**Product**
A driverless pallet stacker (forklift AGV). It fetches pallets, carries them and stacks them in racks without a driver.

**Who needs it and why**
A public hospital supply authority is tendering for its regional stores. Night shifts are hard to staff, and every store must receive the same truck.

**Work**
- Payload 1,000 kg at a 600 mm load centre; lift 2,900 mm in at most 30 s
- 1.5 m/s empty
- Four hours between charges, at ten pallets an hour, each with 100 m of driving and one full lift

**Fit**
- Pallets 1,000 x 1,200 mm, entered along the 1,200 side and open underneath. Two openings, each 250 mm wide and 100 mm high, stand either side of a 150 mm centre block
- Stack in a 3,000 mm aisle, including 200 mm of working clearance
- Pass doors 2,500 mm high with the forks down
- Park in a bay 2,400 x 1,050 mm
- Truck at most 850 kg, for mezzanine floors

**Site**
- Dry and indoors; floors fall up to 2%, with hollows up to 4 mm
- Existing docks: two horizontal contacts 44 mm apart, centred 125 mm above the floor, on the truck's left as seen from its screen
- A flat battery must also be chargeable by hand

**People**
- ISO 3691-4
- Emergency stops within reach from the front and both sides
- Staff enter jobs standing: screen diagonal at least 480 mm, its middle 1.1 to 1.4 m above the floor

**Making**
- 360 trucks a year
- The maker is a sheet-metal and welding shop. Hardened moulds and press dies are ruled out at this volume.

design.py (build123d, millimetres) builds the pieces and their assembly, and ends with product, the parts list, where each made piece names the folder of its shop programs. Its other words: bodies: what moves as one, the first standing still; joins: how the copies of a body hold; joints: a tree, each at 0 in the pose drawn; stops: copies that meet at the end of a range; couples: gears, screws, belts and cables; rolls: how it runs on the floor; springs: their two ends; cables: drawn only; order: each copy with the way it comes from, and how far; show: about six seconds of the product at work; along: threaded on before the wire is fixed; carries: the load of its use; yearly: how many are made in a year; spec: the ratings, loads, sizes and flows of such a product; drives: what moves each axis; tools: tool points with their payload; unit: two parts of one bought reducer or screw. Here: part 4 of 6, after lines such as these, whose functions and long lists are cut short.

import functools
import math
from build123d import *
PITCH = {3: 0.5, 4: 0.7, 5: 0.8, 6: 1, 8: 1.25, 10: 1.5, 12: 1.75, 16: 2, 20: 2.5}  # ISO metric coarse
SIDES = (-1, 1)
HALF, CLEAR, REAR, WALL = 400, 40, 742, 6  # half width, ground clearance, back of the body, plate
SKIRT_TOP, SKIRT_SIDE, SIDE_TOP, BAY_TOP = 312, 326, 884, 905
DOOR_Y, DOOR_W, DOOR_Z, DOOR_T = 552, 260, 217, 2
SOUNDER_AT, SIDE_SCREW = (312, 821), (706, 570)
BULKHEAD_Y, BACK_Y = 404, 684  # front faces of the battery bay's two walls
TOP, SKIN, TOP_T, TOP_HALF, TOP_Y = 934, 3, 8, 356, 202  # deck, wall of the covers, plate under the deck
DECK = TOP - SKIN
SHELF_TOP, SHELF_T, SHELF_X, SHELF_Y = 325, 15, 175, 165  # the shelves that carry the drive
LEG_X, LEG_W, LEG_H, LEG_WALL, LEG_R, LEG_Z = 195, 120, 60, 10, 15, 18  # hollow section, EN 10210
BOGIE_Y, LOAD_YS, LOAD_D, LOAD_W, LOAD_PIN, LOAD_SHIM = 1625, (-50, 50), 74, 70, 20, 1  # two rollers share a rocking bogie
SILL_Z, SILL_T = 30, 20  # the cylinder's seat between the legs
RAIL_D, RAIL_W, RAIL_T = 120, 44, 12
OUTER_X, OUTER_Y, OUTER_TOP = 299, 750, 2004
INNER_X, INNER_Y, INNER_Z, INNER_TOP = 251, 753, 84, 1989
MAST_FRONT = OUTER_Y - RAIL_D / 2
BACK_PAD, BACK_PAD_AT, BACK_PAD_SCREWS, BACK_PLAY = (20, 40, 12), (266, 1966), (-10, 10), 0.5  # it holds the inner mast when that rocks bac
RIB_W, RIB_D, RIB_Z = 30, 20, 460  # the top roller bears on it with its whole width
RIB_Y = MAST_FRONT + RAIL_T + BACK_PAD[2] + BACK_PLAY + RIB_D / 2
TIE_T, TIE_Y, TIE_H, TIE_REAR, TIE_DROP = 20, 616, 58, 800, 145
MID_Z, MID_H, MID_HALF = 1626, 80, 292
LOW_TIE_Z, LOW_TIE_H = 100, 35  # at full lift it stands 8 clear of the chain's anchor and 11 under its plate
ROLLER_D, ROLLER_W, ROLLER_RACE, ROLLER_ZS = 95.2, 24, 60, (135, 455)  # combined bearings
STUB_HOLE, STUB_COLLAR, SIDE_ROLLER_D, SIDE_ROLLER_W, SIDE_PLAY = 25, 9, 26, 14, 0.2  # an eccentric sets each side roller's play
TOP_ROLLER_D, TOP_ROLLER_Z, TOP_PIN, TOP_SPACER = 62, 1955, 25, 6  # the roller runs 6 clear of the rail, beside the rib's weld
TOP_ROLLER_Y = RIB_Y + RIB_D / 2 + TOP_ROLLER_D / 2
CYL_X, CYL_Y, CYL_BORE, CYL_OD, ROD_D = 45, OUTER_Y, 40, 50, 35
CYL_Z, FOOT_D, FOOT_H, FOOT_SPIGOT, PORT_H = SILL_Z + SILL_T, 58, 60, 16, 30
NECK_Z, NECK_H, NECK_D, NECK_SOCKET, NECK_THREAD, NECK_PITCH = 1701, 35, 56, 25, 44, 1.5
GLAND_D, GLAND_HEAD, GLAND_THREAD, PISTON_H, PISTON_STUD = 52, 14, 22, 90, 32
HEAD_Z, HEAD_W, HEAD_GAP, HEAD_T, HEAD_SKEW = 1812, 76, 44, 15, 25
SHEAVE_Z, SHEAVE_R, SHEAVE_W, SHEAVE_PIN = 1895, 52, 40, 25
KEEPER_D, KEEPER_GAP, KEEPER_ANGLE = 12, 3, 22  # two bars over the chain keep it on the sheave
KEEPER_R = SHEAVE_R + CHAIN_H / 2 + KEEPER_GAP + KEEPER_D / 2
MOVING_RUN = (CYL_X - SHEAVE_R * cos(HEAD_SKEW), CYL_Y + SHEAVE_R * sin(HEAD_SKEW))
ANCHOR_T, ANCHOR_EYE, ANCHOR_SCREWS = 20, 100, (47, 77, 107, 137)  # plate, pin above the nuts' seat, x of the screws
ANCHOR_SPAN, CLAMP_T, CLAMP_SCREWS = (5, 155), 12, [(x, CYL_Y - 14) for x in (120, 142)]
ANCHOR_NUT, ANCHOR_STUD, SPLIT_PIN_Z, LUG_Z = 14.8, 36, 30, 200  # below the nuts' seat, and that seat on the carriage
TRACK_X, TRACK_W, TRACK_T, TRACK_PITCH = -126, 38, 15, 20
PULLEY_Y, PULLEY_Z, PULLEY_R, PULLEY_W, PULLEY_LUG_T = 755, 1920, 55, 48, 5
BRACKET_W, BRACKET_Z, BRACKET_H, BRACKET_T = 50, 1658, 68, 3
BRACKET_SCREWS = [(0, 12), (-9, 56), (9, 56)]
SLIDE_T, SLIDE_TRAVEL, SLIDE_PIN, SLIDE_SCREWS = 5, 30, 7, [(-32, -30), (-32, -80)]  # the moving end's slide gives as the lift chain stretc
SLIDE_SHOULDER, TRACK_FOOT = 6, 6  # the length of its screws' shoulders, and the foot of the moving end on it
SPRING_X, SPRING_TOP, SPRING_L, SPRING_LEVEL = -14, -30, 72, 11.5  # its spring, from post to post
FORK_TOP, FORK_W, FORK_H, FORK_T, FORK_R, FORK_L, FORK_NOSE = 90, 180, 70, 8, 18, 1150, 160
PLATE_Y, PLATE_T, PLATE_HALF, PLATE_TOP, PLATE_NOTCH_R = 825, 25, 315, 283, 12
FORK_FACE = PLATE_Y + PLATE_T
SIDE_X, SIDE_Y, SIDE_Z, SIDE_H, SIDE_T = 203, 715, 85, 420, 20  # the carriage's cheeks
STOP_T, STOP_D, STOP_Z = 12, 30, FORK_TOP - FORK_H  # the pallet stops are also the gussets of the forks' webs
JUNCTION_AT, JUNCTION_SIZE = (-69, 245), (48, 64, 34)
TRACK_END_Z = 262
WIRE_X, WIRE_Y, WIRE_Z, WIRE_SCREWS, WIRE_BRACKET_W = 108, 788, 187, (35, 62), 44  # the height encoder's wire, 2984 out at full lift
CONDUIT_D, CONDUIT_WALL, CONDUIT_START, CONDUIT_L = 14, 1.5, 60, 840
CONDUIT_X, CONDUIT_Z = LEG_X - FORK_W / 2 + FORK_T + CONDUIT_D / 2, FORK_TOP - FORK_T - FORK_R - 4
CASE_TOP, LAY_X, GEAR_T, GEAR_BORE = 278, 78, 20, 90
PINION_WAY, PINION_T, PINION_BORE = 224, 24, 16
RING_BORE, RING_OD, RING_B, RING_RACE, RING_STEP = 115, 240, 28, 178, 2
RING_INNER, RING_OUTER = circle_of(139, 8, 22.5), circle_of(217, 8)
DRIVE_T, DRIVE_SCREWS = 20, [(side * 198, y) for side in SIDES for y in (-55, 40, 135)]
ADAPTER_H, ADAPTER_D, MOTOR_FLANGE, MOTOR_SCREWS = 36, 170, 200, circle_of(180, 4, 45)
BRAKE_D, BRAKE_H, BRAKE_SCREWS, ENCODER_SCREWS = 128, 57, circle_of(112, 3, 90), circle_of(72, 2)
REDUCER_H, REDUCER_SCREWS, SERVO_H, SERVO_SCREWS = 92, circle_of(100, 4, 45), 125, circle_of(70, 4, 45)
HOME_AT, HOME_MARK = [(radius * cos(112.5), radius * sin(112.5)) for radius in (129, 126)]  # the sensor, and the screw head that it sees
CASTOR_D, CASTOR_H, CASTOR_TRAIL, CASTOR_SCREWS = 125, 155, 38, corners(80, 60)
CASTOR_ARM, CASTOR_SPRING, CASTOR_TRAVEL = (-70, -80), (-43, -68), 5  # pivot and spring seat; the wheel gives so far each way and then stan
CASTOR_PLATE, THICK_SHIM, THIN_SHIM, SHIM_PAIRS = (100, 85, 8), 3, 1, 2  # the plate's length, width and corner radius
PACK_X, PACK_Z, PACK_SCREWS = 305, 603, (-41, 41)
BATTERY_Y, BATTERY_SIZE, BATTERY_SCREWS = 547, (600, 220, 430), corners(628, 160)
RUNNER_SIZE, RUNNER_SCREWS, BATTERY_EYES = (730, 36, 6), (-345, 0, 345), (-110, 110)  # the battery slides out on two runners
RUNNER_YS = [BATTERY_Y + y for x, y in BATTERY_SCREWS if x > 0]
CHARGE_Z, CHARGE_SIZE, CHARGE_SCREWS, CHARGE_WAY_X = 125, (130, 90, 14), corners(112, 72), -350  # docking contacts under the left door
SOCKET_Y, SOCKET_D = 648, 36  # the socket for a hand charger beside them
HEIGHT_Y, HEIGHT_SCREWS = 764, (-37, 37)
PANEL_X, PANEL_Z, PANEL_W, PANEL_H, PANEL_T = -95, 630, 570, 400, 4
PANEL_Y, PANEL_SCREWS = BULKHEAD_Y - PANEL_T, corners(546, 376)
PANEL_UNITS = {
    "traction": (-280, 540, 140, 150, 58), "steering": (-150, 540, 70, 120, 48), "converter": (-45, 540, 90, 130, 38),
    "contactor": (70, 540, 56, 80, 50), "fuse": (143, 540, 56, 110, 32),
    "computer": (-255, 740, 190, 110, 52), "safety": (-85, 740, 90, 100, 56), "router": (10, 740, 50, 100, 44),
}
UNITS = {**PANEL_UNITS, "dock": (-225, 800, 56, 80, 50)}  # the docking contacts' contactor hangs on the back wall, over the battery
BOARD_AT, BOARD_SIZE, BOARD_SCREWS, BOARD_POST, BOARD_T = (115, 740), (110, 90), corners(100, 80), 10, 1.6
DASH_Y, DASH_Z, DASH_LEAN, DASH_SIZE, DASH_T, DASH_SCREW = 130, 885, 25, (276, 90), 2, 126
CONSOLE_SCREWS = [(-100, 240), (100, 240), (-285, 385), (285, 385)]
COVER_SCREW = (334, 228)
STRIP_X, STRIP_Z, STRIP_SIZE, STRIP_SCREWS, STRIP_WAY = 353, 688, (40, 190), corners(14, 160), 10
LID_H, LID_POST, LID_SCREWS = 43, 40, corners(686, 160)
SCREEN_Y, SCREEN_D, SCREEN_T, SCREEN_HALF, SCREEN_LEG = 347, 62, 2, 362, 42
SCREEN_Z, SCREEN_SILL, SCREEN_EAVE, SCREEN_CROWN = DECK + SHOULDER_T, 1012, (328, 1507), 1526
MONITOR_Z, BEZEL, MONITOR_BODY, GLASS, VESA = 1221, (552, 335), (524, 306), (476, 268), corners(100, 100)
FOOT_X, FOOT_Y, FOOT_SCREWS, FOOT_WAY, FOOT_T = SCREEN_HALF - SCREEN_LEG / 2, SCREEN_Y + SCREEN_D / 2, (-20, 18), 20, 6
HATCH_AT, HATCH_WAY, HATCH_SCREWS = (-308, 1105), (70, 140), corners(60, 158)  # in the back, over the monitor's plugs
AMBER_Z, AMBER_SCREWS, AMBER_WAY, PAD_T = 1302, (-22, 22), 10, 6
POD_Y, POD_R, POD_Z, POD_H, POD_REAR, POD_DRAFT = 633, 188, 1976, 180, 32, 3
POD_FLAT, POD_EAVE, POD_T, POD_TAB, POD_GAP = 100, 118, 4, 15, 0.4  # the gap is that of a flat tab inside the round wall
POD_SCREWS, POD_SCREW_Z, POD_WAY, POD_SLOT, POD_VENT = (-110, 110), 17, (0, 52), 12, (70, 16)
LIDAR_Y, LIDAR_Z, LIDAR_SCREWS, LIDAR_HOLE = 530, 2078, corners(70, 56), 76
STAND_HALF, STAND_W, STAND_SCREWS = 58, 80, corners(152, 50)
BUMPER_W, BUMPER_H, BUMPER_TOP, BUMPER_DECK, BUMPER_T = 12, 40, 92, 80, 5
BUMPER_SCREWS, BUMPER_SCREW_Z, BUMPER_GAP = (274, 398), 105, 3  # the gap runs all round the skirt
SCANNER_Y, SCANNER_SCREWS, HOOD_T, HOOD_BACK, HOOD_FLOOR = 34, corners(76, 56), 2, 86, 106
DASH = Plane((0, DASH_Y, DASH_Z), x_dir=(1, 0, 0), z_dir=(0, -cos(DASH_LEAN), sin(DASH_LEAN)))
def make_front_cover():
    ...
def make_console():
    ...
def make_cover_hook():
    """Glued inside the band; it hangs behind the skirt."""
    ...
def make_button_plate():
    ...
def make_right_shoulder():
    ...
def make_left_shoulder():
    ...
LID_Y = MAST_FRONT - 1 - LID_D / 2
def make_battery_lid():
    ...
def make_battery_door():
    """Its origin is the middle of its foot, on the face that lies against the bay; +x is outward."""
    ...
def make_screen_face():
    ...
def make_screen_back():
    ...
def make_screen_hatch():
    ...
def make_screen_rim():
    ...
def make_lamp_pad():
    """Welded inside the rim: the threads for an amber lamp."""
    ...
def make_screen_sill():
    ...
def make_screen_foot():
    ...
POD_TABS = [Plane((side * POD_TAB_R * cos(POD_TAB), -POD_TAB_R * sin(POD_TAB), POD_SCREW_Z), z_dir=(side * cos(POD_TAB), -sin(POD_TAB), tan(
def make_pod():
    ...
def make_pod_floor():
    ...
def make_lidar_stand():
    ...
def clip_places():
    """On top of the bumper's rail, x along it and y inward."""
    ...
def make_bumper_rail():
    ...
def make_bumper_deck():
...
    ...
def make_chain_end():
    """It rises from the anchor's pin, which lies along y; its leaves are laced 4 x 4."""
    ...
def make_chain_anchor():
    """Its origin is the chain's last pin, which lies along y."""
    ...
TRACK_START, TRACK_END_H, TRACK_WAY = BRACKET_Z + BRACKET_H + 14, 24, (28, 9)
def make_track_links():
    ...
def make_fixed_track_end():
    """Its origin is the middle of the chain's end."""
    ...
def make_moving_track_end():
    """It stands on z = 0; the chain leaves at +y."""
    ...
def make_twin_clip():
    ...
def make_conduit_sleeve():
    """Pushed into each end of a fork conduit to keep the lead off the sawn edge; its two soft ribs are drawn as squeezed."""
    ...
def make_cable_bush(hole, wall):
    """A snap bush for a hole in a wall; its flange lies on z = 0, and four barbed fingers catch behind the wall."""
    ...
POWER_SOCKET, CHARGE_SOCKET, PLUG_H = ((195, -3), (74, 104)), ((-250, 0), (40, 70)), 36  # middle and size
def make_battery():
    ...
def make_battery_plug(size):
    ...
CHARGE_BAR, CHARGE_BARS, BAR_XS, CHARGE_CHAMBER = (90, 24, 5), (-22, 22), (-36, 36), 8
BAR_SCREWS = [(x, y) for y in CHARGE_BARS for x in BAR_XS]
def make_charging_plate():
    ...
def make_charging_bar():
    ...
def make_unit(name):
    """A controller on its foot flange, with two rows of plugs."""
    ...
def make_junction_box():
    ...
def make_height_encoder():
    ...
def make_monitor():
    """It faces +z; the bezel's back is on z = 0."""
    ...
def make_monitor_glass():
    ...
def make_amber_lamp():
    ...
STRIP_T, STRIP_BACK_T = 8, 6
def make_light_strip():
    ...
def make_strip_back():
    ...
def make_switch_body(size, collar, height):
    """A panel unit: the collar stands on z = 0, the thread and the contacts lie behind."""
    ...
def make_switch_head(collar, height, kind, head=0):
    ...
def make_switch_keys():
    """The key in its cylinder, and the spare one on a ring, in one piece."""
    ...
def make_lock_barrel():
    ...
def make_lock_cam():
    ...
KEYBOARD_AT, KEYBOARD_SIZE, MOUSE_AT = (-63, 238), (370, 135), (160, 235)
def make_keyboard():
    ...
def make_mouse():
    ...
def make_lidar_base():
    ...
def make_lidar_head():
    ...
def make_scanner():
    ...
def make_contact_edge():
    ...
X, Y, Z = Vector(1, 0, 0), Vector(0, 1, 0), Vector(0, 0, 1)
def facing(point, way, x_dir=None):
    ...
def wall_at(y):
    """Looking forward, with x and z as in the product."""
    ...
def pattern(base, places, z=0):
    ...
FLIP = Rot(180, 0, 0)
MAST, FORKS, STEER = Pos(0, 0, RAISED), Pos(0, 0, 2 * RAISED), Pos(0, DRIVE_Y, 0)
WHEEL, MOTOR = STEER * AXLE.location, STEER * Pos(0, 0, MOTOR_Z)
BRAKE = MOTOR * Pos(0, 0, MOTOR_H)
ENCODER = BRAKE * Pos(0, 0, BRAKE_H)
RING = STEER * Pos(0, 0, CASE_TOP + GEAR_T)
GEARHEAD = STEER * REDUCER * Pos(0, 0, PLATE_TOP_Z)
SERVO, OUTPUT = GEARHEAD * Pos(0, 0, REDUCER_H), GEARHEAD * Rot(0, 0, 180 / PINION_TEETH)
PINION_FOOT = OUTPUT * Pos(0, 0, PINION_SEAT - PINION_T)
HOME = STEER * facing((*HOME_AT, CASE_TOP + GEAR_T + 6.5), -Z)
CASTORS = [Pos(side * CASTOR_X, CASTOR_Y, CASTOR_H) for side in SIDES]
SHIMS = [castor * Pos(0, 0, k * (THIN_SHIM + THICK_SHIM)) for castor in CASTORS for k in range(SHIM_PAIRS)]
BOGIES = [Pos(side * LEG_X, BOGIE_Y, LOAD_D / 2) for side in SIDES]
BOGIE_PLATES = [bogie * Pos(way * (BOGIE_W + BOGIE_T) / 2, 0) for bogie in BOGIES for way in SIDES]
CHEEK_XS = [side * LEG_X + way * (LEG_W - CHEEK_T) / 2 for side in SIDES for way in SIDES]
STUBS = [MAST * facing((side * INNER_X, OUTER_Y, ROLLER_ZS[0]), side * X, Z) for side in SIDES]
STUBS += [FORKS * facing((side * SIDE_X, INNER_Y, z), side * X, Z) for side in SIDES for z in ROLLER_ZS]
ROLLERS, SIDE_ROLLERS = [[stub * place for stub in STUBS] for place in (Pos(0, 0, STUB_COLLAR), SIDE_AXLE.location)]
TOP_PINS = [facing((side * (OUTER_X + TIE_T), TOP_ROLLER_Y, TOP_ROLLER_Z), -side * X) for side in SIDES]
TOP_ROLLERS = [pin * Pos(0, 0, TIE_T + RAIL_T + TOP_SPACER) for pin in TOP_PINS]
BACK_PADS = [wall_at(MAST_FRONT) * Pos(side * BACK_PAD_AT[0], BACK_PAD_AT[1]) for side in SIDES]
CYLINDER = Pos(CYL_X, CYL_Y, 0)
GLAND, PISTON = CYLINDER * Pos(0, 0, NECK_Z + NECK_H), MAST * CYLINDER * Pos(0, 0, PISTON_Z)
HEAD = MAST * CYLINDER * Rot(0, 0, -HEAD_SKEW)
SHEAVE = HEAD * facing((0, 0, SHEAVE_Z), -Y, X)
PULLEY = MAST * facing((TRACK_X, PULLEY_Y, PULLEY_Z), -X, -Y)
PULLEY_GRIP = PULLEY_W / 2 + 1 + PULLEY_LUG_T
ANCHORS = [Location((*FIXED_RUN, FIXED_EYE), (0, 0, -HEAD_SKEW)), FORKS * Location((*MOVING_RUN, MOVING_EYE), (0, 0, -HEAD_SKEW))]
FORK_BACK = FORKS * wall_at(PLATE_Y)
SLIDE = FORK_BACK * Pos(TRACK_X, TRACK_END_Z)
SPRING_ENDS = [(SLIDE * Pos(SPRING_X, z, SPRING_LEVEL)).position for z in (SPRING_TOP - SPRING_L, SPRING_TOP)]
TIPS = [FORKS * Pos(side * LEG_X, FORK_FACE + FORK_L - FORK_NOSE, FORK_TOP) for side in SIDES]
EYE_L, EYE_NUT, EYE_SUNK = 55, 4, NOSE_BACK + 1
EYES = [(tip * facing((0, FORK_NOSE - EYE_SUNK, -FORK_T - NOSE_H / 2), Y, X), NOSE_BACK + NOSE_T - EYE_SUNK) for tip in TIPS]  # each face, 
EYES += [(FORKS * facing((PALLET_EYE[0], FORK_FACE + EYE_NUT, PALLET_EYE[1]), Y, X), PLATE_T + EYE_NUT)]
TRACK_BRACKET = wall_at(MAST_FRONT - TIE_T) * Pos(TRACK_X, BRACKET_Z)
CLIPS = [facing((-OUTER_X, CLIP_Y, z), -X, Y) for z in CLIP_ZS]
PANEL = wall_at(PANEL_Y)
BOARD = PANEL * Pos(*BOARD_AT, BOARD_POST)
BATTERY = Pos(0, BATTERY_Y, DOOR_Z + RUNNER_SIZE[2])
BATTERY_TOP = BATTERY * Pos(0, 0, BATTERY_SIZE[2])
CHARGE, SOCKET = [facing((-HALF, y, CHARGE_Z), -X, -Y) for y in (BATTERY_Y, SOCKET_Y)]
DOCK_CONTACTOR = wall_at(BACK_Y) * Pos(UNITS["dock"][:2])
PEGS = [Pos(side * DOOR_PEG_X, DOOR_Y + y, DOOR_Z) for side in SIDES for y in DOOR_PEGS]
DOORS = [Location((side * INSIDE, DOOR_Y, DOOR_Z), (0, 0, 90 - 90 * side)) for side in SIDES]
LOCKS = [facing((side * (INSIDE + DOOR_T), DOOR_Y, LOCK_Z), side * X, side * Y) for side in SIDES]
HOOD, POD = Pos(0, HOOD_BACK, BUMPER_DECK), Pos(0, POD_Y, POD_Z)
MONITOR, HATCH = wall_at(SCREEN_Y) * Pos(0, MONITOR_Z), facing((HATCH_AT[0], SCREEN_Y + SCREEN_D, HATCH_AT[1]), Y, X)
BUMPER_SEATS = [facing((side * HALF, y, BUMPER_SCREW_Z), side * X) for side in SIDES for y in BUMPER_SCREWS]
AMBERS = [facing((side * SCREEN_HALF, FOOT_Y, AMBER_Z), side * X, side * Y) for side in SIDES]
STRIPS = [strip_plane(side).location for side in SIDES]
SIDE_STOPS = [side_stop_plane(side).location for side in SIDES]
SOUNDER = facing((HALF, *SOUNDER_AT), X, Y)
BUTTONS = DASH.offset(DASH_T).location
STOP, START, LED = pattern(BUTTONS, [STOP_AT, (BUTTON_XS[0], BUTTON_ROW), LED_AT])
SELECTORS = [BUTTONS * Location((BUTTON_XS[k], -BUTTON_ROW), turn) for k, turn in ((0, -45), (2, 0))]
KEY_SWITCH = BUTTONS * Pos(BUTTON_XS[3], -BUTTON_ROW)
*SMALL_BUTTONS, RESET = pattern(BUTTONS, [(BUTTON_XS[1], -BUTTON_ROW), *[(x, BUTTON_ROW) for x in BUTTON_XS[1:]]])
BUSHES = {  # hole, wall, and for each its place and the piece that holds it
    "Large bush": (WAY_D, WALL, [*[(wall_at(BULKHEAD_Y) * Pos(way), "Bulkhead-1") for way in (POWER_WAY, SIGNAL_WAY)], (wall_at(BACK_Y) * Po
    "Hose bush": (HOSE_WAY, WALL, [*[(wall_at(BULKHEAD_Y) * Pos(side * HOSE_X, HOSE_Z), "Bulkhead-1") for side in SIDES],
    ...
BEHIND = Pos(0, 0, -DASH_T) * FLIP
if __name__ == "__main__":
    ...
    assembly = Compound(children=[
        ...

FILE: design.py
        *[place * Pos(0, y, LOAD_PIN / 2 + 9.99) * make_set_screw(6, 10) for place in BOGIE_PLATES for y in LOAD_YS],  # Load pin screw
        *[place * make_bogie_plate() for place in BOGIE_PLATES],  # Bogie plate
        *[bogie * facing((way * LOAD_PIN_L / 2, 0, 0), way * X) * make_bogie_bush() for bogie in BOGIES for way in SIDES],  # Bogie bush
        *[bogie * facing((-LEG_W / 2, 0, 0), X) * make_bogie_pin() for bogie in BOGIES],  # Bogie pin
        *[Pos(x, BOGIE_Y, (LOAD_D + LOAD_PIN) / 2 + 19.99) * make_set_screw(6, 20) for x in CHEEK_XS],  # Bogie pin screw
        *[place * make_castor_plate() for place in CASTORS],  # Castor plate
        *[place * make_castor_fork() for place in CASTORS],  # Castor fork
        *[place * make_castor_arm() for place in CASTORS],  # Castor arm
        *[place * Pos(0, *CASTOR_SPRING) * make_ring(12.5, 25, CASTOR_ROOF - CASTOR_SPRING[1]) for place in CASTORS],  # Castor spring
        *[place * CASTOR_AXLE.location * make_castor_wheel() for place in CASTORS],  # Castor wheel
        *[place * make_castor_shim(THIN_SHIM) for place in SHIMS],  # Thin castor shim
        *[place * Pos(0, 0, THIN_SHIM) * make_castor_shim(THICK_SHIM) for place in SHIMS],  # Thick castor shim
        *[place * FLIP * make_bolt(8, 25) for castor in CASTORS for place in pattern(castor, CASTOR_SCREWS, -3)],  # Castor bolt

        STEER * Pos(0, 0, SHELF_TOP) * make_drive_plate(),  # Drive plate-1
        *[place * make_bolt(12, 35) for place in pattern(STEER, DRIVE_SCREWS, PLATE_TOP_Z)],  # Drive plate bolt
        RING * make_slewing_ring(True),  # Slewing outer ring-1
        RING * make_slewing_ring(False),  # Slewing inner ring-1
        *[place * make_cap_screw(8, 40) for place in pattern(STEER, RING_OUTER, PLATE_TOP_Z)],  # Slewing ring screw
        STEER * Pos(0, 0, CASE_TOP) * make_ring_gear(),  # Ring gear-1
        RING * Pos(HOME_MARK) * make_cap_screw(5, 10),  # Home mark-1
        MOTOR * Pos(0, 0, -ADAPTER_H) * make_motor_adapter(),  # Motor adapter-1
        *[place * make_cap_screw(8, 90) for place in pattern(MOTOR, RING_INNER, -ADAPTER_SINK[1])],  # Adapter screw
        STEER * make_gear_case(),  # Gear case-1
        STEER * make_input_pinion(),  # Input pinion-1
        STEER * Pos(LAY_X, 0, 0) * make_lay_shaft(),  # Lay shaft-1
        WHEEL * make_wheel_shaft(),  # Wheel shaft-1
        WHEEL * Pos(0, 0, TAPER_BEARINGS[0][0]) * make_race(*TAPER_BEARINGS[0][1], True),  # Large taper cup-1
        WHEEL * Pos(0, 0, TAPER_BEARINGS[0][0]) * make_race(*TAPER_BEARINGS[0][1], False),  # Large taper cone-1
        WHEEL * Pos(0, 0, TAPER_BEARINGS[1][0]) * make_race(*TAPER_BEARINGS[1][1], True),  # Small taper cup-1
        WHEEL * Pos(0, 0, TAPER_BEARINGS[1][0]) * make_race(*TAPER_BEARINGS[1][1], False),  # Small taper cone-1
        WHEEL * Pos(0, 0, -7.5) * make_ring(40.05, 62, 7),  # Wheel shaft seal-1
        WHEEL * make_wheel_hub(),  # Wheel hub-1
        WHEEL * make_tyre(),  # Tyre-1
        *[place * FLIP * make_nut(12, 18, 12, flange=26) for place in pattern(WHEEL, WHEEL_STUDS, HUB_FACE - HUB_T)],  # Wheel nut
        MOTOR * make_traction_stator(),  # Traction stator-1
        MOTOR * make_traction_rotor(),  # Traction rotor-1
        *[place * make_cap_screw(8, 20) for place in pattern(MOTOR, MOTOR_SCREWS, 12)],  # Motor screw
        BRAKE * make_brake_body(),  # Brake body-1
        BRAKE * make_brake_disc(),  # Brake disc-1
        *[place * make_cap_screw(6, 70) for place in pattern(ENCODER, BRAKE_SCREWS)],  # Brake screw
        ENCODER * make_encoder_body(),  # Encoder body-1
        ENCODER * make_encoder_hub(),  # Encoder hub-1
        *[place * make_cap_screw(3, 10) for place in pattern(ENCODER, ENCODER_SCREWS, 2)],  # Encoder screw
        GEARHEAD * make_reducer_case(),  # Reducer case-1
        GEARHEAD * make_reducer_input(),  # Reducer input-1
        OUTPUT * make_reducer_output(),  # Reducer output-1
        *[place * make_cap_screw(6, 25) for place in pattern(GEARHEAD, REDUCER_SCREWS, 10)],  # Reducer screw
        PINION_FOOT * Pos(0, 0, PINION_T / 2) * make_key(),  # Pinion key-1
        PINION_FOOT * make_pinion(),  # Pinion-1
        PINION_FOOT * FLIP * make_ring(5.3, 20, 2),  # Pinion washer-1
        PINION_FOOT * FLIP * Pos(0, 0, 2) * make_cap_screw(5, 12),  # Pinion screw-1
        SERVO * make_servo_stator(),  # Steering stator-1
        SERVO * make_servo_rotor(),  # Steering rotor-1
        *[place * make_cap_screw(5, 16) for place in pattern(SERVO, SERVO_SCREWS, 8)],  # Servo screw
        HOME * make_barrel_sensor(12, 70),  # Home sensor-1
        STEER * Pos(*HOME_AT, PLATE_TOP_Z) * make_nut(12, 17, 4),  # Home sensor nut-1

        CYLINDER * Pos(0, 0, CYL_Z) * make_cylinder_foot(),  # Cylinder foot-1
        CYLINDER * Pos(0, 0, CYL_Z + FOOT_H) * make_cylinder_tube(),  # Cylinder tube-1
        CYLINDER * Pos(0, 0, NECK_Z) * make_cylinder_neck(),  # Cylinder neck-1
        CYLINDER * Pos(0, 0, NECK_Z) * BREATHER.location * make_breather(),  # Breather-1
        GLAND * make_gland(),  # Gland-1
        GLAND * Pos(0, 0, WIPER_Z) * make_wiper(),  # Wiper-1
        GLAND * Pos(0, 0, GLAND_GUIDE) * make_guide_ring(ROD_D + 0.06, ROD_D + 2 * GUIDE_T),  # Rod guide ring-1
        PISTON * make_piston(),  # Piston-1
        PISTON * Pos(0, 0, PISTON_SEAL_Z + SEAL_H) * FLIP * make_lip_seal(PISTON_SEAL_D, CYL_BORE),  # Piston seal-1
        *[PISTON * Pos(0, 0, z) * make_guide_ring(CYL_BORE - 2 * GUIDE_T, CYL_BORE - 0.06) for z in PISTON_GUIDES],  # Piston guide ring
        PISTON * Pos(0, 0, PISTON_H) * make_rod(),  # Rod-1
        CYLINDER * Pos(0, 0, SILL_Z) * FLIP * make_button_screw(10, 30),  # Cylinder screw-1
        Pos(0, 0, MID_Z) * make_anchor_plate(),  # Anchor plate-1
        *[facing((x, MAST_FRONT - TIE_T / 2, MID_Z - ANCHOR_T), -Z) * make_cap_screw(10, 40) for x in ANCHOR_SCREWS],  # Anchor plate screw
        Pos(0, 0, MID_Z) * make_cylinder_clamp(),  # Cylinder clamp-1
        *[facing((x, y, MID_Z - ANCHOR_T), -Z) * make_cap_screw(8, 30) for x, y in CLAMP_SCREWS],  # Cylinder clamp screw
        *[place * make_top_roller_pin() for place in TOP_PINS],  # Top roller pin
        *[place * Pos(0, 0, -TOP_SPACER) * make_ring(TOP_PIN + 0.2, 35, TOP_SPACER) for place in TOP_ROLLERS],  # Top roller spacer
        *[place * make_race(TOP_PIN, 36, TOP_ROLLER_D, ROLLER_W, False) for place in TOP_ROLLERS],  # Top roller inner ring
        *[place * make_race(TOP_PIN, 36, TOP_ROLLER_D, ROLLER_W, True) for place in TOP_ROLLERS],  # Top roller
        *[facing((side * (OUTER_X + TIE_T / 2), TOP_ROLLER_Y + TOP_PIN / 2 + 19.99, TOP_ROLLER_Z), Y) * make_set_screw(6, 20) for side in SIDES],  # Top roller screw
        *[place * Pos(0, 0, ROLLER_W) * make_thrust_pad() for place in TOP_ROLLERS],  # Thrust pad
        *[place * Pos(0, 0, -RAIL_T - BACK_PAD[2]) * make_back_pad() for place in BACK_PADS],  # Back pad
        *[place * Pos(0, z) * make_cap_screw(5, 20) for place in BACK_PADS for z in BACK_PAD_SCREWS],  # Back pad screw

        MAST * Location((-INNER_X, INNER_Y, INNER_Z), (0, 0, -90)) * make_left_inner_rail(),  # Left inner rail-1
        MAST * Location((INNER_X, INNER_Y, INNER_Z), (0, 0, 90)) * make_right_inner_rail(),  # Right inner rail-1
        *[MAST * Pos(side * (INNER_X + RIB_W / 2), RIB_Y, RIB_Z) * make_rail_rib() for side in SIDES],  # Rail rib
        MAST * Pos(0, 0, INNER_TOP) * make_crown(),  # Crown-1
        MAST * Pos(0, INNER_Y - (RAIL_D - RAIL_T) / 2, LOW_TIE_Z) * make_low_tie(),  # Low tie-1
        *[place * make_stub_axle() for place in STUBS],  # Stub axle
        *[place * make_roller_hub() for place in STUBS],  # Roller hub
        *[place * make_sunk_screw(6, 16) for stub in STUBS for place in pattern(stub, HUB_SCREWS, STUB_COLLAR + ROLLER_W - 0.75)],  # Roller hub screw
        *[place * make_mast_roller() for place in ROLLERS],  # Mast roller
        *[place * Pos(0, 0, -SIDE_ROLLER_W / 2) * make_ring(12.06, SIDE_ROLLER_D, SIDE_ROLLER_W) for place in SIDE_ROLLERS],  # Side roller
        *[HEAD * Pos(0, side * (HEAD_GAP + HEAD_T) / 2, HEAD_Z) * make_head_cheek() for side in SIDES],  # Head cheek
        *[SHEAVE * Rot(0, 0, side * KEEPER_ANGLE) * Pos(0, KEEPER_R) * make_chain_keeper() for side in SIDES],  # Chain keeper
        HEAD * Pos(0, 0, HEAD_Z) * make_head_base(),  # Head base-1
        HEAD * Pos(0, 0, HEAD_Z) * make_rod_cup(),  # Rod cup-1
        HEAD * Pos(0, 0, HEAD_Z + TIE_T) * make_button_screw(10, 40),  # Rod screw-1
        SHEAVE * make_sheave(),  # Sheave-1
        SHEAVE * Pos(0, 0, -SHEAVE_BEARING / 2) * make_race(SHEAVE_PIN, 36, SHEAVE_BORE, SHEAVE_BEARING, True),  # Sheave bearing outer ring-1
        SHEAVE * Pos(0, 0, -SHEAVE_BEARING / 2) * make_race(SHEAVE_PIN, 36, SHEAVE_BORE, SHEAVE_BEARING, False),  # Sheave bearing inner ring-1
        *[SHEAVE * Pos(0, 0, z) * make_ring(25.2, 35, (HEAD_GAP - SHEAVE_BEARING) / 2) for z in (-HEAD_GAP / 2, SHEAVE_BEARING / 2)],  # Sheave spacer
        SHEAVE * FLIP * Pos(0, 0, -HEAD_OVER / 2) * make_sheave_pin(),  # Sheave pin-1
        SHEAVE * FLIP * Pos(0, 0, SHEAVE_GRIP - HEAD_OVER / 2 + 0.05) * make_circlip(),  # Circlip-1
        *[place * make_chain_end() for place in ANCHORS],  # Lift chain end
        *[place * make_chain_anchor() for place in ANCHORS],  # Chain anchor
        *[place * Pos(0, 0, -ANCHOR_EYE) * FLIP * make_nut(16, 24, ANCHOR_NUT) for place in ANCHORS],  # Anchor nut
        *[place * Pos(0, 0, ANCHOR_T - ANCHOR_EYE) * make_nut(16, 24, 8) for place in ANCHORS],  # Anchor lock nut
        *[place * Pos(0, 0, -ANCHOR_EYE - ANCHOR_NUT) * FLIP * make_nut(16, 24, 8) for place in ANCHORS],  # Anchor jam nut
        *[place * facing((0, -8, -ANCHOR_EYE - SPLIT_PIN_Z), -Y, X) * make_split_pin() for place in ANCHORS],  # Anchor split pin
        *[MAST * Pos(TRACK_X + side * (PULLEY_GRIP - PULLEY_LUG_T / 2), PULLEY_Y, PULLEY_Z) * make_pulley_lug() for side in SIDES],  # Pulley lug
        PULLEY * make_pulley(),  # Pulley-1
        PULLEY * Pos(0, 0, PULLEY_LUG_T - PULLEY_GRIP) * make_ring(10.5, 16, PULLEY_W + 2),  # Pulley sleeve-1
        PULLEY * FLIP * Pos(0, 0, PULLEY_GRIP) * make_bolt(10, 80),  # Pulley bolt-1

        PULLEY * Pos(0, 0, PULLEY_GRIP) * make_nut(10, 16, 8.4, collar=3),  # Pulley nut-1
        Pos(TRACK_X, PULLEY_Y - PULLEY_R, TRACK_START) * make_track_links(),  # Cable chain links-1
        FORKS * Pos(TRACK_X, PULLEY_Y + PULLEY_R, TRACK_END_Z + TRACK_END_H / 2) * make_track_links(),  # Cable chain links-2
        Pos(TRACK_X, MAST_FRONT - TIE_T, BRACKET_Z) * make_track_bracket(),  # Track bracket-1
        Pos(TRACK_X, PULLEY_Y - PULLEY_R, TRACK_START) * make_fixed_track_end(),  # Fixed track end-1
        *[place * make_button_screw(4, 12) for place in pattern(TRACK_BRACKET, BRACKET_SCREWS, BRACKET_T)],  # Track bracket screw
        *[place * make_twin_clip() for place in CLIPS],  # Cable clip
        *[place * Pos(0, 0, 3) * make_button_screw(5, 12) for place in CLIPS],  # Cable clip screw

        FORKS * Pos(0, PLATE_Y, 0) * make_fork_plate(),  # Fork plate-1
        *[FORKS * Pos(side * (SIDE_X - SIDE_T / 2), 0, 0) * make_carriage_cheek() for side in SIDES],  # Carriage cheek
        FORKS * Pos(*MOVING_RUN, LUG_Z) * make_chain_lug(),  # Chain lug-1
        *[place * make_fork() for place in TIPS],  # Fork
        *[FORKS * facing((side * CONDUIT_X, FORK_FACE + CONDUIT_START, CONDUIT_Z), Y) * make_fork_conduit() for side in SIDES],  # Fork conduit
        *[place * Pos(0, 0, -FORK_T) * make_fork_nose() for place in TIPS],  # Fork nose
        *[place * Pos(0, 0, -FORK_T) * make_nose_cheek() for place in TIPS],  # Nose cheek
        *[FORKS * Pos(side * LEG_X + way * (FORK_W + STOP_T) / 2, FORK_FACE, 0) * make_pallet_stop() for side in SIDES for way in SIDES],  # Pallet stop
        *[place * make_barrel_sensor(18, EYE_L) for place, _ in EYES],  # Pallet sensor
        EYES[-1][0] * FLIP * make_nut(18, 24, EYE_NUT),  # Sensor front nut-1
        *[place * Pos(0, 0, -wall) * FLIP * make_nut(18, 24, EYE_NUT) for place, wall in EYES],  # Sensor back nut
        FORKS * Pos(WIRE_X, PLATE_Y, WIRE_Z) * make_wire_bracket(),  # Wire bracket-1
        *[FORK_BACK * Pos(WIRE_X, WIRE_Z + z, 2) * make_cap_screw(4, 10) for z in WIRE_SCREWS],  # Wire bracket screw
        FORK_BACK * Pos(*JUNCTION_AT) * make_junction_box(),  # Junction box-1
        *[FORK_BACK * Pos(JUNCTION_AT[0], JUNCTION_AT[1] + z, 4) * make_cap_screw(4, 12) for z in JUNCTION_SCREWS],  # Junction box screw
        SLIDE * make_track_slide(),  # Track slide-1
        *[place * make_slide_screw() for place in pattern(SLIDE, SLIDE_SCREWS)],  # Track slide screw
        *[SLIDE * Pos(SPRING_X, z, seat) * make_spring_post() for z, seat in ((SPRING_TOP - SPRING_L, 0), (SPRING_TOP, SLIDE_T))],  # Spring post
        Pos(SPRING_ENDS[0]) * make_track_spring(),  # Track spring-1
        SLIDE * Pos(0, 0, SLIDE_T) * make_moving_track_end(),  # Moving track end-1
        *[SLIDE * Pos(x, 0, SLIDE_T + TRACK_FOOT) * make_cap_screw(4, 10) for x in TRACK_SCREWS],  # Track end screw
        Pos(WIRE_X, HEIGHT_Y, CYL_Z) * make_height_encoder(),  # Height encoder-1
        *[Pos(WIRE_X, HEIGHT_Y + y, CYL_Z + 3) * make_cap_screw(5, 12) for y in HEIGHT_SCREWS],  # Height encoder screw

        *[FORKS * facing((side * CONDUIT_X, FORK_FACE + CONDUIT_START + at, CONDUIT_Z), way) * make_conduit_sleeve() for side in SIDES for at, way in ((0, -Y), (CONDUIT_L, Y))],  # Conduit sleeve
        *[place * make_cable_bush(*BUSHES["Large bush"][:2]) for place, _ in BUSHES["Large bush"][2]],  # Large bush
        *[place * make_cable_bush(*BUSHES["Hose bush"][:2]) for place, _ in BUSHES["Hose bush"][2]],  # Hose bush
        *[place * make_cable_bush(*BUSHES["Shelf bush"][:2]) for place, _ in BUSHES["Shelf bush"][2]],  # Shelf bush
        *[place * make_cable_bush(*BUSHES["Floor bush"][:2]) for place, _ in BUSHES["Floor bush"][2]],  # Floor bush
        *[place * make_cable_bush(*BUSHES["Screen bush"][:2]) for place, _ in BUSHES["Screen bush"][2]],  # Screen bush
        *[place * make_cable_bush(*BUSHES["Small bush"][:2]) for place, _ in BUSHES["Small bush"][2]],  # Small bush
        Location() * make_pump_block(),  # Pump block-1
        Location() * make_oil_tank(),  # Oil tank-1
        Location() * make_pump_motor(),  # Pump motor-1
        Location() * make_pump_drive(),  # Pump drive-1
        *[screw.offset(PUMP_DRIVE_GRIP).location * make_cap_screw(5, 40) for screw in PUMP_DRIVE_SCREWS],  # Pump drive screw
        *[screw.location * make_button_screw(5, 10) for screw in TANK_SCREWS],  # Tank screw
        *[Pos(x, y, PACK_Z + BLOCK_H / 2 + PUMP_FLANGE) * make_cap_screw(6, 20) for x, y in PUMP_SCREWS],  # Power pack screw
        facing(GAUGE_AT, X) * make_pressure_switch(),  # Pressure switch-1
        facing(COIL_AT, X) * make_valve_coil(),  # Lowering valve-1
        *[facing((PACK_X + x, BULKHEAD_Y + WALL, PACK_Z), Y) * make_bolt(10, 20) for x in PACK_SCREWS],  # Power pack bolt
        Location() * make_hose(),  # Hose-1
        PORTS[0].location * make_hose_fitting(),  # Hose fitting-1
        PORTS[1].location * make_hose_fitting(),  # Burst valve-1
        wall_at(BULKHEAD_Y) * Pos(PANEL_X, PANEL_Z) * make_electrical_plate(),  # Electrical plate-1
        *[place * make_cap_screw(6, 10) for place in pattern(PANEL * Pos(PANEL_X, PANEL_Z), PANEL_SCREWS)],  # Electrical plate screw
        PANEL * Pos(UNITS["traction"][:2]) * make_unit("traction"),  # Traction drive-1
        PANEL * Pos(UNITS["steering"][:2]) * make_unit("steering"),  # Steering drive-1
        PANEL * Pos(UNITS["converter"][:2]) * make_unit("converter"),  # Converter-1
        PANEL * Pos(UNITS["contactor"][:2]) * make_unit("contactor"),  # Contactor-1
        PANEL * Pos(UNITS["fuse"][:2]) * make_unit("fuse"),  # Main fuse-1
        PANEL * Pos(UNITS["computer"][:2]) * make_unit("computer"),  # Computer-1
        PANEL * Pos(UNITS["safety"][:2]) * make_unit("safety"),  # Safety controller-1
        PANEL * Pos(UNITS["router"][:2]) * make_unit("router"),  # Router-1
        *[place * make_cap_screw(4, 6) for name in PANEL_UNITS for place in pattern(PANEL * Pos(UNITS[name][:2]), unit_screws(name), 2)],  # Unit screw
        *[place * make_standoff(3, 5.5, BOARD_POST, 6) for place in pattern(BOARD, BOARD_SCREWS, -BOARD_POST)],  # Board standoff
        BOARD * make_board(),  # Board-1
        *[place * make_cap_screw(3, 6) for place in pattern(BOARD, BOARD_SCREWS, BOARD_T)],  # Board screw
        *[Pos(0, y, DOOR_Z) * make_battery_runner() for y in RUNNER_YS],  # Battery runner
        *[Pos(x, y, DOOR_Z + RUNNER_SIZE[2] - 0.5) * make_sunk_screw(5, 12) for x in RUNNER_SCREWS for y in RUNNER_YS],  # Runner screw
        BATTERY * make_battery(),  # Battery-1
        *[BATTERY_TOP * Pos(x, 0) * make_eye_bolt() for x in BATTERY_EYES],  # Battery eye
        BATTERY_TOP * Pos(POWER_SOCKET[0]) * make_battery_plug(POWER_SOCKET[1]),  # Power plug-1
        BATTERY_TOP * Pos(CHARGE_SOCKET[0]) * make_battery_plug(CHARGE_SOCKET[1]),  # Charge plug-1
        *[place * make_cap_screw(8, 20) for place in pattern(BATTERY, BATTERY_SCREWS, 3)],  # Battery screw
        CHARGE * make_charging_plate(),  # Charging plate-1
        *[CHARGE * Pos(0, y, CHARGE_SIZE[2]) * make_charging_bar() for y in CHARGE_BARS],  # Charging bar
        *[place * make_sunk_screw(4, 10) for place in pattern(CHARGE, BAR_SCREWS, CHARGE_SIZE[2] - 0.5)],  # Charging bar screw
        *[place * make_cap_screw(6, 12) for place in pattern(CHARGE, CHARGE_SCREWS, 6)],  # Charging plate screw
        DOCK_CONTACTOR * make_unit("dock"),  # Dock contactor-1
        *[place * make_cap_screw(4, 8) for place in pattern(DOCK_CONTACTOR, unit_screws("dock"), 2)],  # Dock contactor screw
        SOCKET * make_switch_body(SOCKET_D, 48, 14),  # Charging socket-1
        SOCKET * make_switch_head(48, 14, "flush"),  # Charging socket cap-1
        SOCKET * Pos(0, 0, -WALL) * FLIP * make_nut(SOCKET_D, 42, 5),  # Charging socket nut-1
        *[place * FLIP * make_cap_screw(6, 10) for place in PEGS],  # Door peg
        *[place * Pos(0, 0, DOOR_T) * make_nut(6, 10, 5.2) for place in PEGS],  # Door peg nut
        *[place * make_battery_door() for place in DOORS],  # Battery door
        *[place * make_lock_barrel() for place in LOCKS],  # Lock barrel
        *[place * Pos(0, 0, -DOOR_T) * FLIP * make_nut(19, 22, 3) for place in LOCKS],  # Lock nut
        *[place * make_lock_cam() for place in LOCKS],  # Lock cam
        *[place * make_standoff(5, 8, LID_POST, 8) for place in pattern(Pos(0, BATTERY_Y, BAY_TOP), LID_SCREWS)],  # Lid standoff
        Pos(0, LID_Y, BAY_TOP) * make_battery_lid(),  # Battery lid-1
        *[place * make_button_screw(5, 12) for place in pattern(Pos(0, BATTERY_Y, BAY_TOP), LID_SCREWS, LID_H)],  # Lid screw

        Location() * make_bumper_rail(),  # Bumper rail-1
        Pos(0, 0, BUMPER_DECK) * make_bumper_deck(),  # Bumper deck-1
        *[Pos(side * (HALF + BUMPER_GAP + BUMPER_T / 2), 0, 0) * make_bumper_tab() for side in SIDES],  # Bumper tab
        *[place * make_ring(6.4, 17, BUMPER_GAP) for place in BUMPER_SEATS],  # Bumper spacer
        *[place * Pos(0, 0, BUMPER_GAP + BUMPER_T) * make_button_screw(6, 16) for place in BUMPER_SEATS],  # Bumper screw
        Location() * make_contact_edge(),  # Contact edge-1
        *[place * make_edge_clip() for place in clip_places()],  # Edge clip
        *[place * Pos(0, 0, 1.5) * make_button_screw(4, 8) for place in clip_places()],  # Edge clip screw
        HOOD * make_scanner_hood(),  # Scanner hood-1
        Pos(0, SCANNER_Y, BUMPER_DECK + HOOD_T) * make_scanner(),  # Scanner-1
        *[facing((x, SCANNER_Y + y, BUMPER_DECK - WALL), -Z) * make_cap_screw(5, 16) for x, y in SCANNER_SCREWS],  # Scanner screw
        SOUNDER * make_switch_body(30, 50, 5),  # Sounder-1
        SOUNDER * Pos(0, 0, -WALL) * FLIP * make_nut(30, 36, 5),  # Sounder nut-1
        facing((HALF, *SIDE_SCREW), X) * make_button_screw(6, 8),  # Side screw-1

        Location() * make_front_cover(),  # Front cover-1
        Location() * make_cover_hook(),  # Cover hook-1
        *[Pos(side * COVER_SCREW[0], COVER_SCREW[1], TOP) * make_button_screw(5, 12) for side in SIDES],  # Cover screw
        *[place * make_light_strip() for place in STRIPS],  # Light strip
        *[place * Pos(0, 0, -SKIN) * make_strip_back() for place in STRIPS],  # Light strip back
        *[place * make_button_screw(3, 16) for strip in STRIPS for place in pattern(strip, STRIP_SCREWS, STRIP_T - 2)],  # Light strip screw
        Location() * make_left_shoulder(),  # Left shoulder-1
        Location() * make_right_shoulder(),  # Right shoulder-1
        *[place * make_switch_body(16, 20, 5) for place in SIDE_STOPS],  # Side stop
        *[place * make_switch_head(20, 5, "mushroom", 30) for place in SIDE_STOPS],  # Side stop head
        *[place * BEHIND * make_nut(16, 19, 4) for place in SIDE_STOPS],  # Side stop nut
        Location() * make_console(),  # Console-1
        *[Pos(x, y, TOP) * make_button_screw(4, 12) for x, y in CONSOLE_SCREWS],  # Console screw
        DASH.location * make_button_plate(),  # Button plate-1
        *[BUTTONS * Pos(side * DASH_SCREW, 0) * make_button_screw(4, 12) for side in SIDES],  # Button plate screw
        STOP * make_switch_body(22, 30, 6),  # Stop button-1
        STOP * make_switch_head(30, 6, "mushroom", 60),  # Stop button head-1
        STOP * BEHIND * make_nut(22, 25, 5),  # Stop button nut-1
        START * make_switch_body(22, 30, 10),  # Start button-1
        START * make_switch_head(30, 10, "flush"),  # Start button head-1
        START * BEHIND * make_nut(22, 25, 5),  # Start button nut-1
        *[place * make_switch_body(22, 29, 8) for place in SELECTORS],  # Selector
        *[place * make_switch_head(29, 8, "grip") for place in SELECTORS],  # Selector grip
        *[place * BEHIND * make_nut(22, 25, 5) for place in SELECTORS],  # Selector nut
        KEY_SWITCH * make_switch_body(22, 29, 8),  # Key switch-1
        KEY_SWITCH * make_switch_keys(),  # Key switch key-1
        KEY_SWITCH * BEHIND * make_nut(22, 25, 5),  # Key switch nut-1
        *[place * make_switch_body(16, 20, 9) for place in SMALL_BUTTONS],  # Small button
        *[place * make_switch_head(20, 9, "flush") for place in SMALL_BUTTONS],  # Small button head
        *[place * BEHIND * make_nut(16, 19, 4) for place in SMALL_BUTTONS],  # Small button nut
        RESET * make_switch_body(16, 20, 9),  # Reset button-1
        RESET * make_switch_head(20, 9, "dished"),  # Reset button head-1
        RESET * BEHIND * make_nut(16, 19, 4),  # Reset button nut-1
        LED * make_switch_body(8, 10, 3),  # Pilot lamp-1
        LED * BEHIND * make_nut(8, 10, 2.5),  # Pilot lamp nut-1
        Pos(*KEYBOARD_AT, TOP) * make_keyboard(),  # Keyboard-1
        Pos(*MOUSE_AT, TOP) * make_mouse(),  # Mouse-1

        Pos(0, SCREEN_Y, 0) * make_screen_face(),  # Screen face-1
        Pos(0, SCREEN_Y + SCREEN_D - SCREEN_T, 0) * make_screen_back(),  # Screen back-1
        HATCH * make_screen_hatch(),  # Screen hatch-1
        *[place * make_button_screw(3, 6) for place in pattern(HATCH, HATCH_SCREWS, SCREEN_T)],  # Screen hatch screw
        Pos(0, FOOT_Y, 0) * make_screen_rim(),  # Screen rim-1
        *[place * Pos(0, 0, -SCREEN_T) * make_lamp_pad() for place in AMBERS],  # Lamp pad
        Pos(0, FOOT_Y, 0) * make_screen_sill(),  # Screen sill-1
        *[Pos(side * FOOT_X, FOOT_Y, SCREEN_Z) * make_screen_foot() for side in SIDES],  # Screen foot
        *[facing((side * FOOT_X, FOOT_Y + y, DECK - TOP_T), -Z) * make_cap_screw(6, 16) for side in SIDES for y in FOOT_SCREWS],  # Screen foot screw
        MONITOR * make_monitor(),  # Monitor-1
        MONITOR * make_monitor_glass(),  # Monitor glass-1
        *[place * FLIP * make_button_screw(4, 10) for place in pattern(MONITOR, VESA, -SCREEN_D)],  # Monitor screw
        *[place * make_amber_lamp() for place in AMBERS],  # Amber lamp
        *[place * Pos(0, y, 8) * make_cap_screw(4, 16) for place in AMBERS for y in AMBER_SCREWS],  # Amber lamp screw

        POD * make_pod_floor(),  # Pod floor-1
        *[wall_at(TIE_Y - POD_T) * Pos(x, POD_Z + POD_SCREW_Z + 1) * make_cap_screw(6, 12) for x in POD_SCREWS],  # Pod floor screw
        Pos(0, LIDAR_Y, POD_Z + POD_T) * make_lidar_stand(),  # Lidar stand-1
        *[place * make_cap_screw(4, 8) for place in pattern(Pos(0, LIDAR_Y, POD_Z), STAND_SCREWS, 2 * POD_T)],  # Lidar stand screw
        Pos(0, LIDAR_Y, LIDAR_Z) * make_lidar_base(),  # Lidar-1
        Pos(0, LIDAR_Y, LIDAR_Z) * make_lidar_head(),  # Lidar head-1
        *[place * FLIP * make_cap_screw(5, 10) for place in pattern(Pos(0, LIDAR_Y, LIDAR_Z), LIDAR_SCREWS, -POD_T)],  # Lidar screw
        POD * make_pod(),  # Pod-1
        *[POD * tab.offset(POD_GAP + SKIN).location * make_button_screw(4, 8) for tab in POD_TABS],  # Pod screw
    ])


# ---------------------------------------------------------------- the product
S235, S355, SHEET, C45 = "mild steel S235", "structural steel S355", "steel DC01", "steel C45"
GREY, WHITE, BLACK, SLATE, ZINC = "#333c46 paint", "#ecece8 paint", "#141518 paint", "#2c313a paint", "zinc steel"
ACETAL, DARK = "acetal (POM)", "#17181b plastic"

MADE = {  # copies, material, finish
    "Skirt": (1, S235, "#1f2730 paint"), "Bulkhead": (1, S235, GREY), "Back wall": (1, S235, GREY), "Battery floor": (1, S235, GREY), "Bay rail": (2, S235, GREY),
    "Drive shelf": (2, S235, GREY), "Castor seat": (2, S235, GREY), "Top plate": (1, S235, GREY), "Gusset": (2, S235, GREY), "Sill": (1, S235, GREY),
    "Leg": (2, S355, GREY), "Leg cheek": (4, S355, GREY), "Leg nose": (2, S355, GREY), "Load pin": (4, C45, "blackened steel"), "Dash stay": (2, S235, GREY),
    "Left outer rail": (1, S355, GREY), "Right outer rail": (1, S355, GREY), "Top tie": (1, S355, GREY), "Tie cheek": (2, S355, GREY), "Middle tie": (1, S355, GREY),
    "Anchor plate": (1, S355, GREY), "Top roller pin": (2, C45, ZINC),
    "Drive plate": (1, S355, BLACK), "Ring gear": (1, C45, "steel"), "Pinion": (1, "case-hardening steel 16MnCr5", "steel"), "Motor adapter": (1, "aluminium 6061-T6", "aluminium"),
    "Cylinder foot": (1, S355, GREY), "Cylinder tube": (1, S355, GREY), "Cylinder neck": (1, S355, GREY), "Gland": (1, "ductile iron", "blackened steel"),
    "Piston": (1, "ductile iron", "steel"), "Rod": (1, C45, "chrome"),
    "Left inner rail": (1, S355, GREY), "Right inner rail": (1, S355, GREY), "Rail rib": (2, "wear steel 450 HB", GREY), "Crown": (1, S355, GREY), "Low tie": (1, S355, GREY),
    "Head cheek": (2, S355, GREY), "Head base": (1, S355, GREY), "Rod cup": (1, S355, GREY), "Pulley lug": (2, S235, GREY),
    "Sheave": (1, C45, "blackened steel"), "Sheave pin": (1, C45, ZINC), "Pulley": (1, ACETAL, "#d8d6cc plastic"), "Track bracket": (1, SHEET, ZINC),
    "Fork plate": (1, S355, BLACK), "Carriage cheek": (2, S355, BLACK), "Chain lug": (1, S355, BLACK), "Fork": (2, S355, BLACK),
    "Fork nose": (2, S235, BLACK), "Nose cheek": (2, S235, BLACK), "Pallet stop": (4, S355, BLACK), "Wire bracket": (1, SHEET, ZINC),
    "Electrical plate": (1, "aluminium 5052-H32", "aluminium"), "Board": (1, "FR4", "green"),
    "Battery door": (2, SHEET, BLACK), "Battery lid": (1, "ABS", SLATE),
    "Bumper rail": (1, S235, BLACK), "Bumper deck": (1, S235, BLACK), "Bumper tab": (2, S235, BLACK), "Edge clip": (11, SHEET, ZINC), "Scanner hood": (1, SHEET, BLACK),
    "Front cover": (1, "ABS", WHITE), "Cover hook": (1, "ABS", "#ecece8 plastic"), "Left shoulder": (1, SHEET, WHITE), "Right shoulder": (1, SHEET, WHITE),
    "Console": (1, "ABS", SLATE), "Button plate": (1, "aluminium 5052-H32", "#232428 paint"),
    "Screen face": (1, SHEET, WHITE), "Screen back": (1, SHEET, WHITE), "Screen rim": (1, SHEET, WHITE), "Screen sill": (1, SHEET, WHITE), "Screen foot": (2, S235, WHITE),
    "Pod floor": (1, S235, WHITE), "Lidar stand": (1, S235, ZINC), "Pod": (1, "ABS", WHITE),
    "Cylinder clamp": (1, S355, GREY), "Lamp pad": (2, S235, WHITE), "Fork conduit": (2, S235, BLACK),
    "Bogie plate": (4, S355, ZINC), "Bogie pin": (2, C45, "blackened steel"), "Jack pad": (2, S235, GREY), "Scanner shelf": (1, S235, GREY), "Bumper ledge": (2, S235, GREY),
    "Thrust pad": (2, ACETAL, DARK), "Back pad": (2, ACETAL, DARK), "Chain keeper": (2, S235, GREY), "Track slide": (1, S235, ZINC),
    "Battery runner": (2, ACETAL, DARK), "Screen hatch": (1, SHEET, WHITE),
    "Mast foot": (2, S355, GREY), "Leg gusset": (2, S355, GREY), "Thick castor shim": (len(SHIMS), SHEET, ZINC), "Thin castor shim": (len(SHIMS), SHEET, ZINC),
}
# Screws, the gland and the piston go in with medium-strength threadlocker, which is listed as no join
STANDARD = {  # copies, standard
    "Load pin screw": (8, "ISO4026 M6x10"), "Bogie pin screw": (4, "ISO4026 M6x20"), "Castor bolt": (8, "ISO4017 M8x25"),
    "Drive plate bolt": (6, "ISO4017 M12x35"), "Slewing ring screw": (8, "ISO4762 M8x40"), "Adapter screw": (8, "ISO4762 M8x90"), "Motor screw": (4, "ISO4762 M8x20"),
    "Brake screw": (3, "ISO4762 M6x70"), "Encoder screw": (2, "ISO4762 M3x10"), "Reducer screw": (4, "ISO4762 M6x25"), "Pinion screw": (1, "ISO4762 M5x12"),
    "Servo screw": (4, "ISO4762 M5x16"), "Cylinder screw": (1, "ISO7380 M10x30"), "Anchor plate screw": (4, "ISO4762 M10x40"), "Cylinder clamp screw": (2, "ISO4762 M8x30"),
    "Top roller screw": (2, "ISO4026 M6x20"), "Back pad screw": (4, "ISO4762 M5x20"), "Home mark": (1, "ISO4762 M5x10"), "Rod screw": (1, "ISO7380 M10x40"),
    "Anchor nut": (2, "ISO4032 M16"), "Anchor lock nut": (2, "ISO4035 M16"), "Anchor jam nut": (2, "ISO4035 M16"), "Pulley bolt": (1, "ISO4017 M10x80"), "Pulley nut": (1, "ISO7040 M10"),
    "Track bracket screw": (3, "ISO7380 M4x12"), "Cable clip screw": (3, "ISO7380 M5x12"), "Wire bracket screw": (2, "ISO4762 M4x10"), "Junction box screw": (2, "ISO4762 M4x12"),
    "Track end screw": (2, "ISO4762 M4x10"), "Height encoder screw": (2, "ISO4762 M5x12"), "Power pack bolt": (2, "ISO4017 M10x20"), "Power pack screw": (4, "ISO4762 M6x20"), "Electrical plate screw": (4, "ISO4762 M6x10"),
    "Unit screw": (sum(len(unit_screws(name)) for name in PANEL_UNITS), "ISO4762 M4x6"), "Board screw": (4, "ISO4762 M3x6"), "Battery screw": (4, "ISO4762 M8x20"),
    "Pump drive screw": (2, "ISO4762 M5x40"), "Tank screw": (4, "ISO7380 M5x10"), "Charging bar screw": (4, "ISO10642 M4x10"), "Roller hub screw": (12, "ISO10642 M6x16"),
    "Runner screw": (6, "ISO10642 M5x12"), "Charging plate screw": (4, "ISO4762 M6x12"), "Screen hatch screw": (4, "ISO7380 M3x6"),
    "Door peg": (4, "ISO4762 M6x10"), "Door peg nut": (4, "ISO4032 M6"), "Lid screw": (4, "ISO7380 M5x12"), "Bumper screw": (4, "ISO7380 M6x16"), "Edge clip screw": (11, "ISO7380 M4x8"),
    "Scanner screw": (4, "ISO4762 M5x16"), "Cover screw": (2, "ISO7380 M5x12"), "Light strip screw": (8, "ISO7380 M3x16"),
    "Console screw": (4, "ISO7380 M4x12"), "Button plate screw": (2, "ISO7380 M4x12"), "Screen foot screw": (4, "ISO4762 M6x16"),
    "Monitor screw": (4, "ISO7380 M4x10"), "Amber lamp screw": (4, "ISO4762 M4x16"), "Pod floor screw": (2, "ISO4762 M6x12"), "Lidar stand screw": (4, "ISO4762 M4x8"),
    "Lidar screw": (4, "ISO4762 M5x10"), "Pod screw": (2, "ISO7380 M4x8"), "Side screw": (1, "ISO7380 M6x8"), "Dock contactor screw": (2, "ISO4762 M4x8"),
}


def thread(male, size, start, end, places=((0, 0),), pitch=None):
    """Threads along z."""
    return [{"male": male, "d": size, "pitch": pitch or PITCH[size], "from": [x, y, start], "to": [x, y, end]} for x, y in places]

def side_thread(size, depth, points, way):
    return [{"male": False, "d": size, "pitch": PITCH[size], "from": list(point), "to": list(Vector(point) + way * depth)} for point in points]


def unit(copies, name, material, finish, grams, threads=(), **more):
    return copies, {"bought": name, "material": material, "finish": finish, "grams": grams, **({"threads": threads} if threads else {}), **more}


def panel_unit(piece, copies, name, size, finish, head=None, nut=5):
    """Body, head and nut of a switch in a round hole."""
    parts = {piece: unit(copies, name, "PA6", finish, round(size**2 / 16), thread(True, size, 0, -14, pitch=1))}
    if head:
        parts[f"{piece} {head[0]}"] = unit(copies, name, "PA6", head[1], size / 2)
    return {**parts, f"{piece} nut": unit(copies, name, "PA6", DARK, round(size**2 / 300, 1), thread(False, size, 0, nut, pitch=1))}


GEARBOX = "vertical helical-bevel wheel gearbox 21.5:1, 1200 kg wheel load, oil filled"
TRACTION_MOTOR = "three-phase traction motor 24 V 1.5 kW 2700 rpm with thermistor"
SPRING_BRAKE, MOTOR_ENCODER = "spring-applied holding brake 16 N m, 24 V 30 W, bore 20, with hand release", "hollow-shaft safety encoder 1024 lines, two outputs, PL d, 24 V"
PLANETARY, SERVO_MOTOR = "planetary gearbox 80 mm, 40:1, 110 N m", "servo motor 24 V 400 W 3000 rpm with two-channel absolute safety encoder"
SLEWING, CASTOR = "four-point slewing ring 115 x 240 x 30, sealed", "sprung stabiliser castor 125 x 37 polyurethane, 450 kg, 700 N at mid travel, 5 mm each way"
POWER_PACK = ("hydraulic power pack 24 V 2.2 kW, 4.5 L/min, 210 bar, with speed controller (150 A limit), 230 bar relief, check valve, "
              "proportional lowering valve, pressure switch and 5 L steel tank")
DRIVE_WHEEL, MAST_ROLLER, TOP_ROLLER = "drive wheel 230 x 75, polyurethane on cast iron", "combined mast bearing 95.2 x 24, sealed, with weld-in stud and adjustable side roller", "track roller bearing 25 x 62 x 24, sealed"
HOSE, TRACK, LOCK = "hydraulic hose assembly DN8, EN 853 2SN, 350 bar, swivel nuts M16 x 1.5", "cable chain 15 x 38, 100 links of 20, with end brackets", "cam lock 19, grip 7"
EYE, LOAD_BEARING = "photoelectric sensor M18 with test input, 24 V", "ball bearing 6204-2RS, 20 x 47 x 14"
SHEAVE_ROLLERS = "full-complement roller bearing SL04 5005-PP, 25 x 47 x 30, sealed, 53 kN static"
BATTERY_NAME = "LiFePO4 battery 25.6 V 210 Ah with protection (BMS, 250 A, 500 A for 10 s), thermistors, charge relay with enable and 24 V wake inputs, isolator, handles, power and charge plugs"
MONITOR_NAME, LIDAR = "industrial touch monitor 21.5 inch, 24 V 25 W, VESA 100, M12 plug", "navigation lidar 360 degrees, 24 V 8 W"
LEAF_CHAIN, BEARING_STEEL = "leaf chain LH1044, ISO 4347, 67 kN, 123 pitches, with M16 anchors", "bearing steel 100Cr6"
DOCK = "charging contact plate for guided vehicles, 2 poles, 100 A"
BOUGHT = {
    "Load roller": unit(4, "load roller 74 x 70, polyurethane on steel, 600 kg", "steel", "#9a9c98 plastic", 720),
    "Load bearing outer ring": unit(8, LOAD_BEARING, BEARING_STEEL, "steel", 75), "Load bearing inner ring": unit(8, LOAD_BEARING, BEARING_STEEL, "steel", 35),
    "Load roller washer": unit(8, "shim DIN 988 20 x 28 x 1", "spring steel", "steel", 2.4),
    "Bogie bush": unit(4, "flanged wrapped bush 20 x 23 x 11.5, PTFE lined", "steel", "#8f8a7c steel", 11),
    "Castor plate": unit(2, CASTOR, "steel", ZINC, 304), "Castor fork": unit(2, CASTOR, "steel", ZINC, 800), "Castor wheel": unit(2, CASTOR, "PA6", "#8a2f1d plastic", 358),
    "Castor arm": unit(2, CASTOR, "steel", ZINC, 260), "Castor spring": unit(2, CASTOR, "spring steel", "#c9a400 paint", 100),
    "Slewing outer ring": unit(1, SLEWING, "alloy steel 42CrMo4", "steel", 4400, thread(False, 8, RING_STEP, RING_B + RING_STEP, RING_OUTER)),
    "Slewing inner ring": unit(1, SLEWING, "alloy steel 42CrMo4", "steel", 3000),
    "Gear case": unit(1, GEARBOX, "cast iron", "#3d4a55 paint", 13500, thread(False, 8, CASE_TOP, CASE_TOP - 18.5, RING_INNER)),
    "Input pinion": unit(1, GEARBOX, "case-hardening steel 16MnCr5", "steel", 180), "Lay shaft": unit(1, GEARBOX, "case-hardening steel 16MnCr5", "steel", 1800),
    "Wheel shaft": unit(1, GEARBOX, "case-hardening steel 16MnCr5", "steel", 3500, thread(True, 12, HUB_FACE, HUB_FACE - 25, WHEEL_STUDS)),
    "Large taper cup": unit(1, GEARBOX, BEARING_STEEL, "steel", 150), "Large taper cone": unit(1, GEARBOX, BEARING_STEEL, "steel", 270),
    "Small taper cup": unit(1, GEARBOX, BEARING_STEEL, "steel", 55), "Small taper cone": unit(1, GEARBOX, BEARING_STEEL, "steel", 95),
    "Wheel shaft seal": unit(1, GEARBOX, "rubber NBR", "black rubber", 20),
    "Wheel hub": unit(1, DRIVE_WHEEL, "cast iron", BLACK, 4900), "Tyre": unit(1, DRIVE_WHEEL, "polyurethane 93 shore a", "#8a2f1d plastic", 900),
    "Wheel nut": unit(5, "serrated flange nut M12, class 8, zinc plated, DIN 6923", "steel", ZINC, 22, thread(False, 12, 0, 12)),
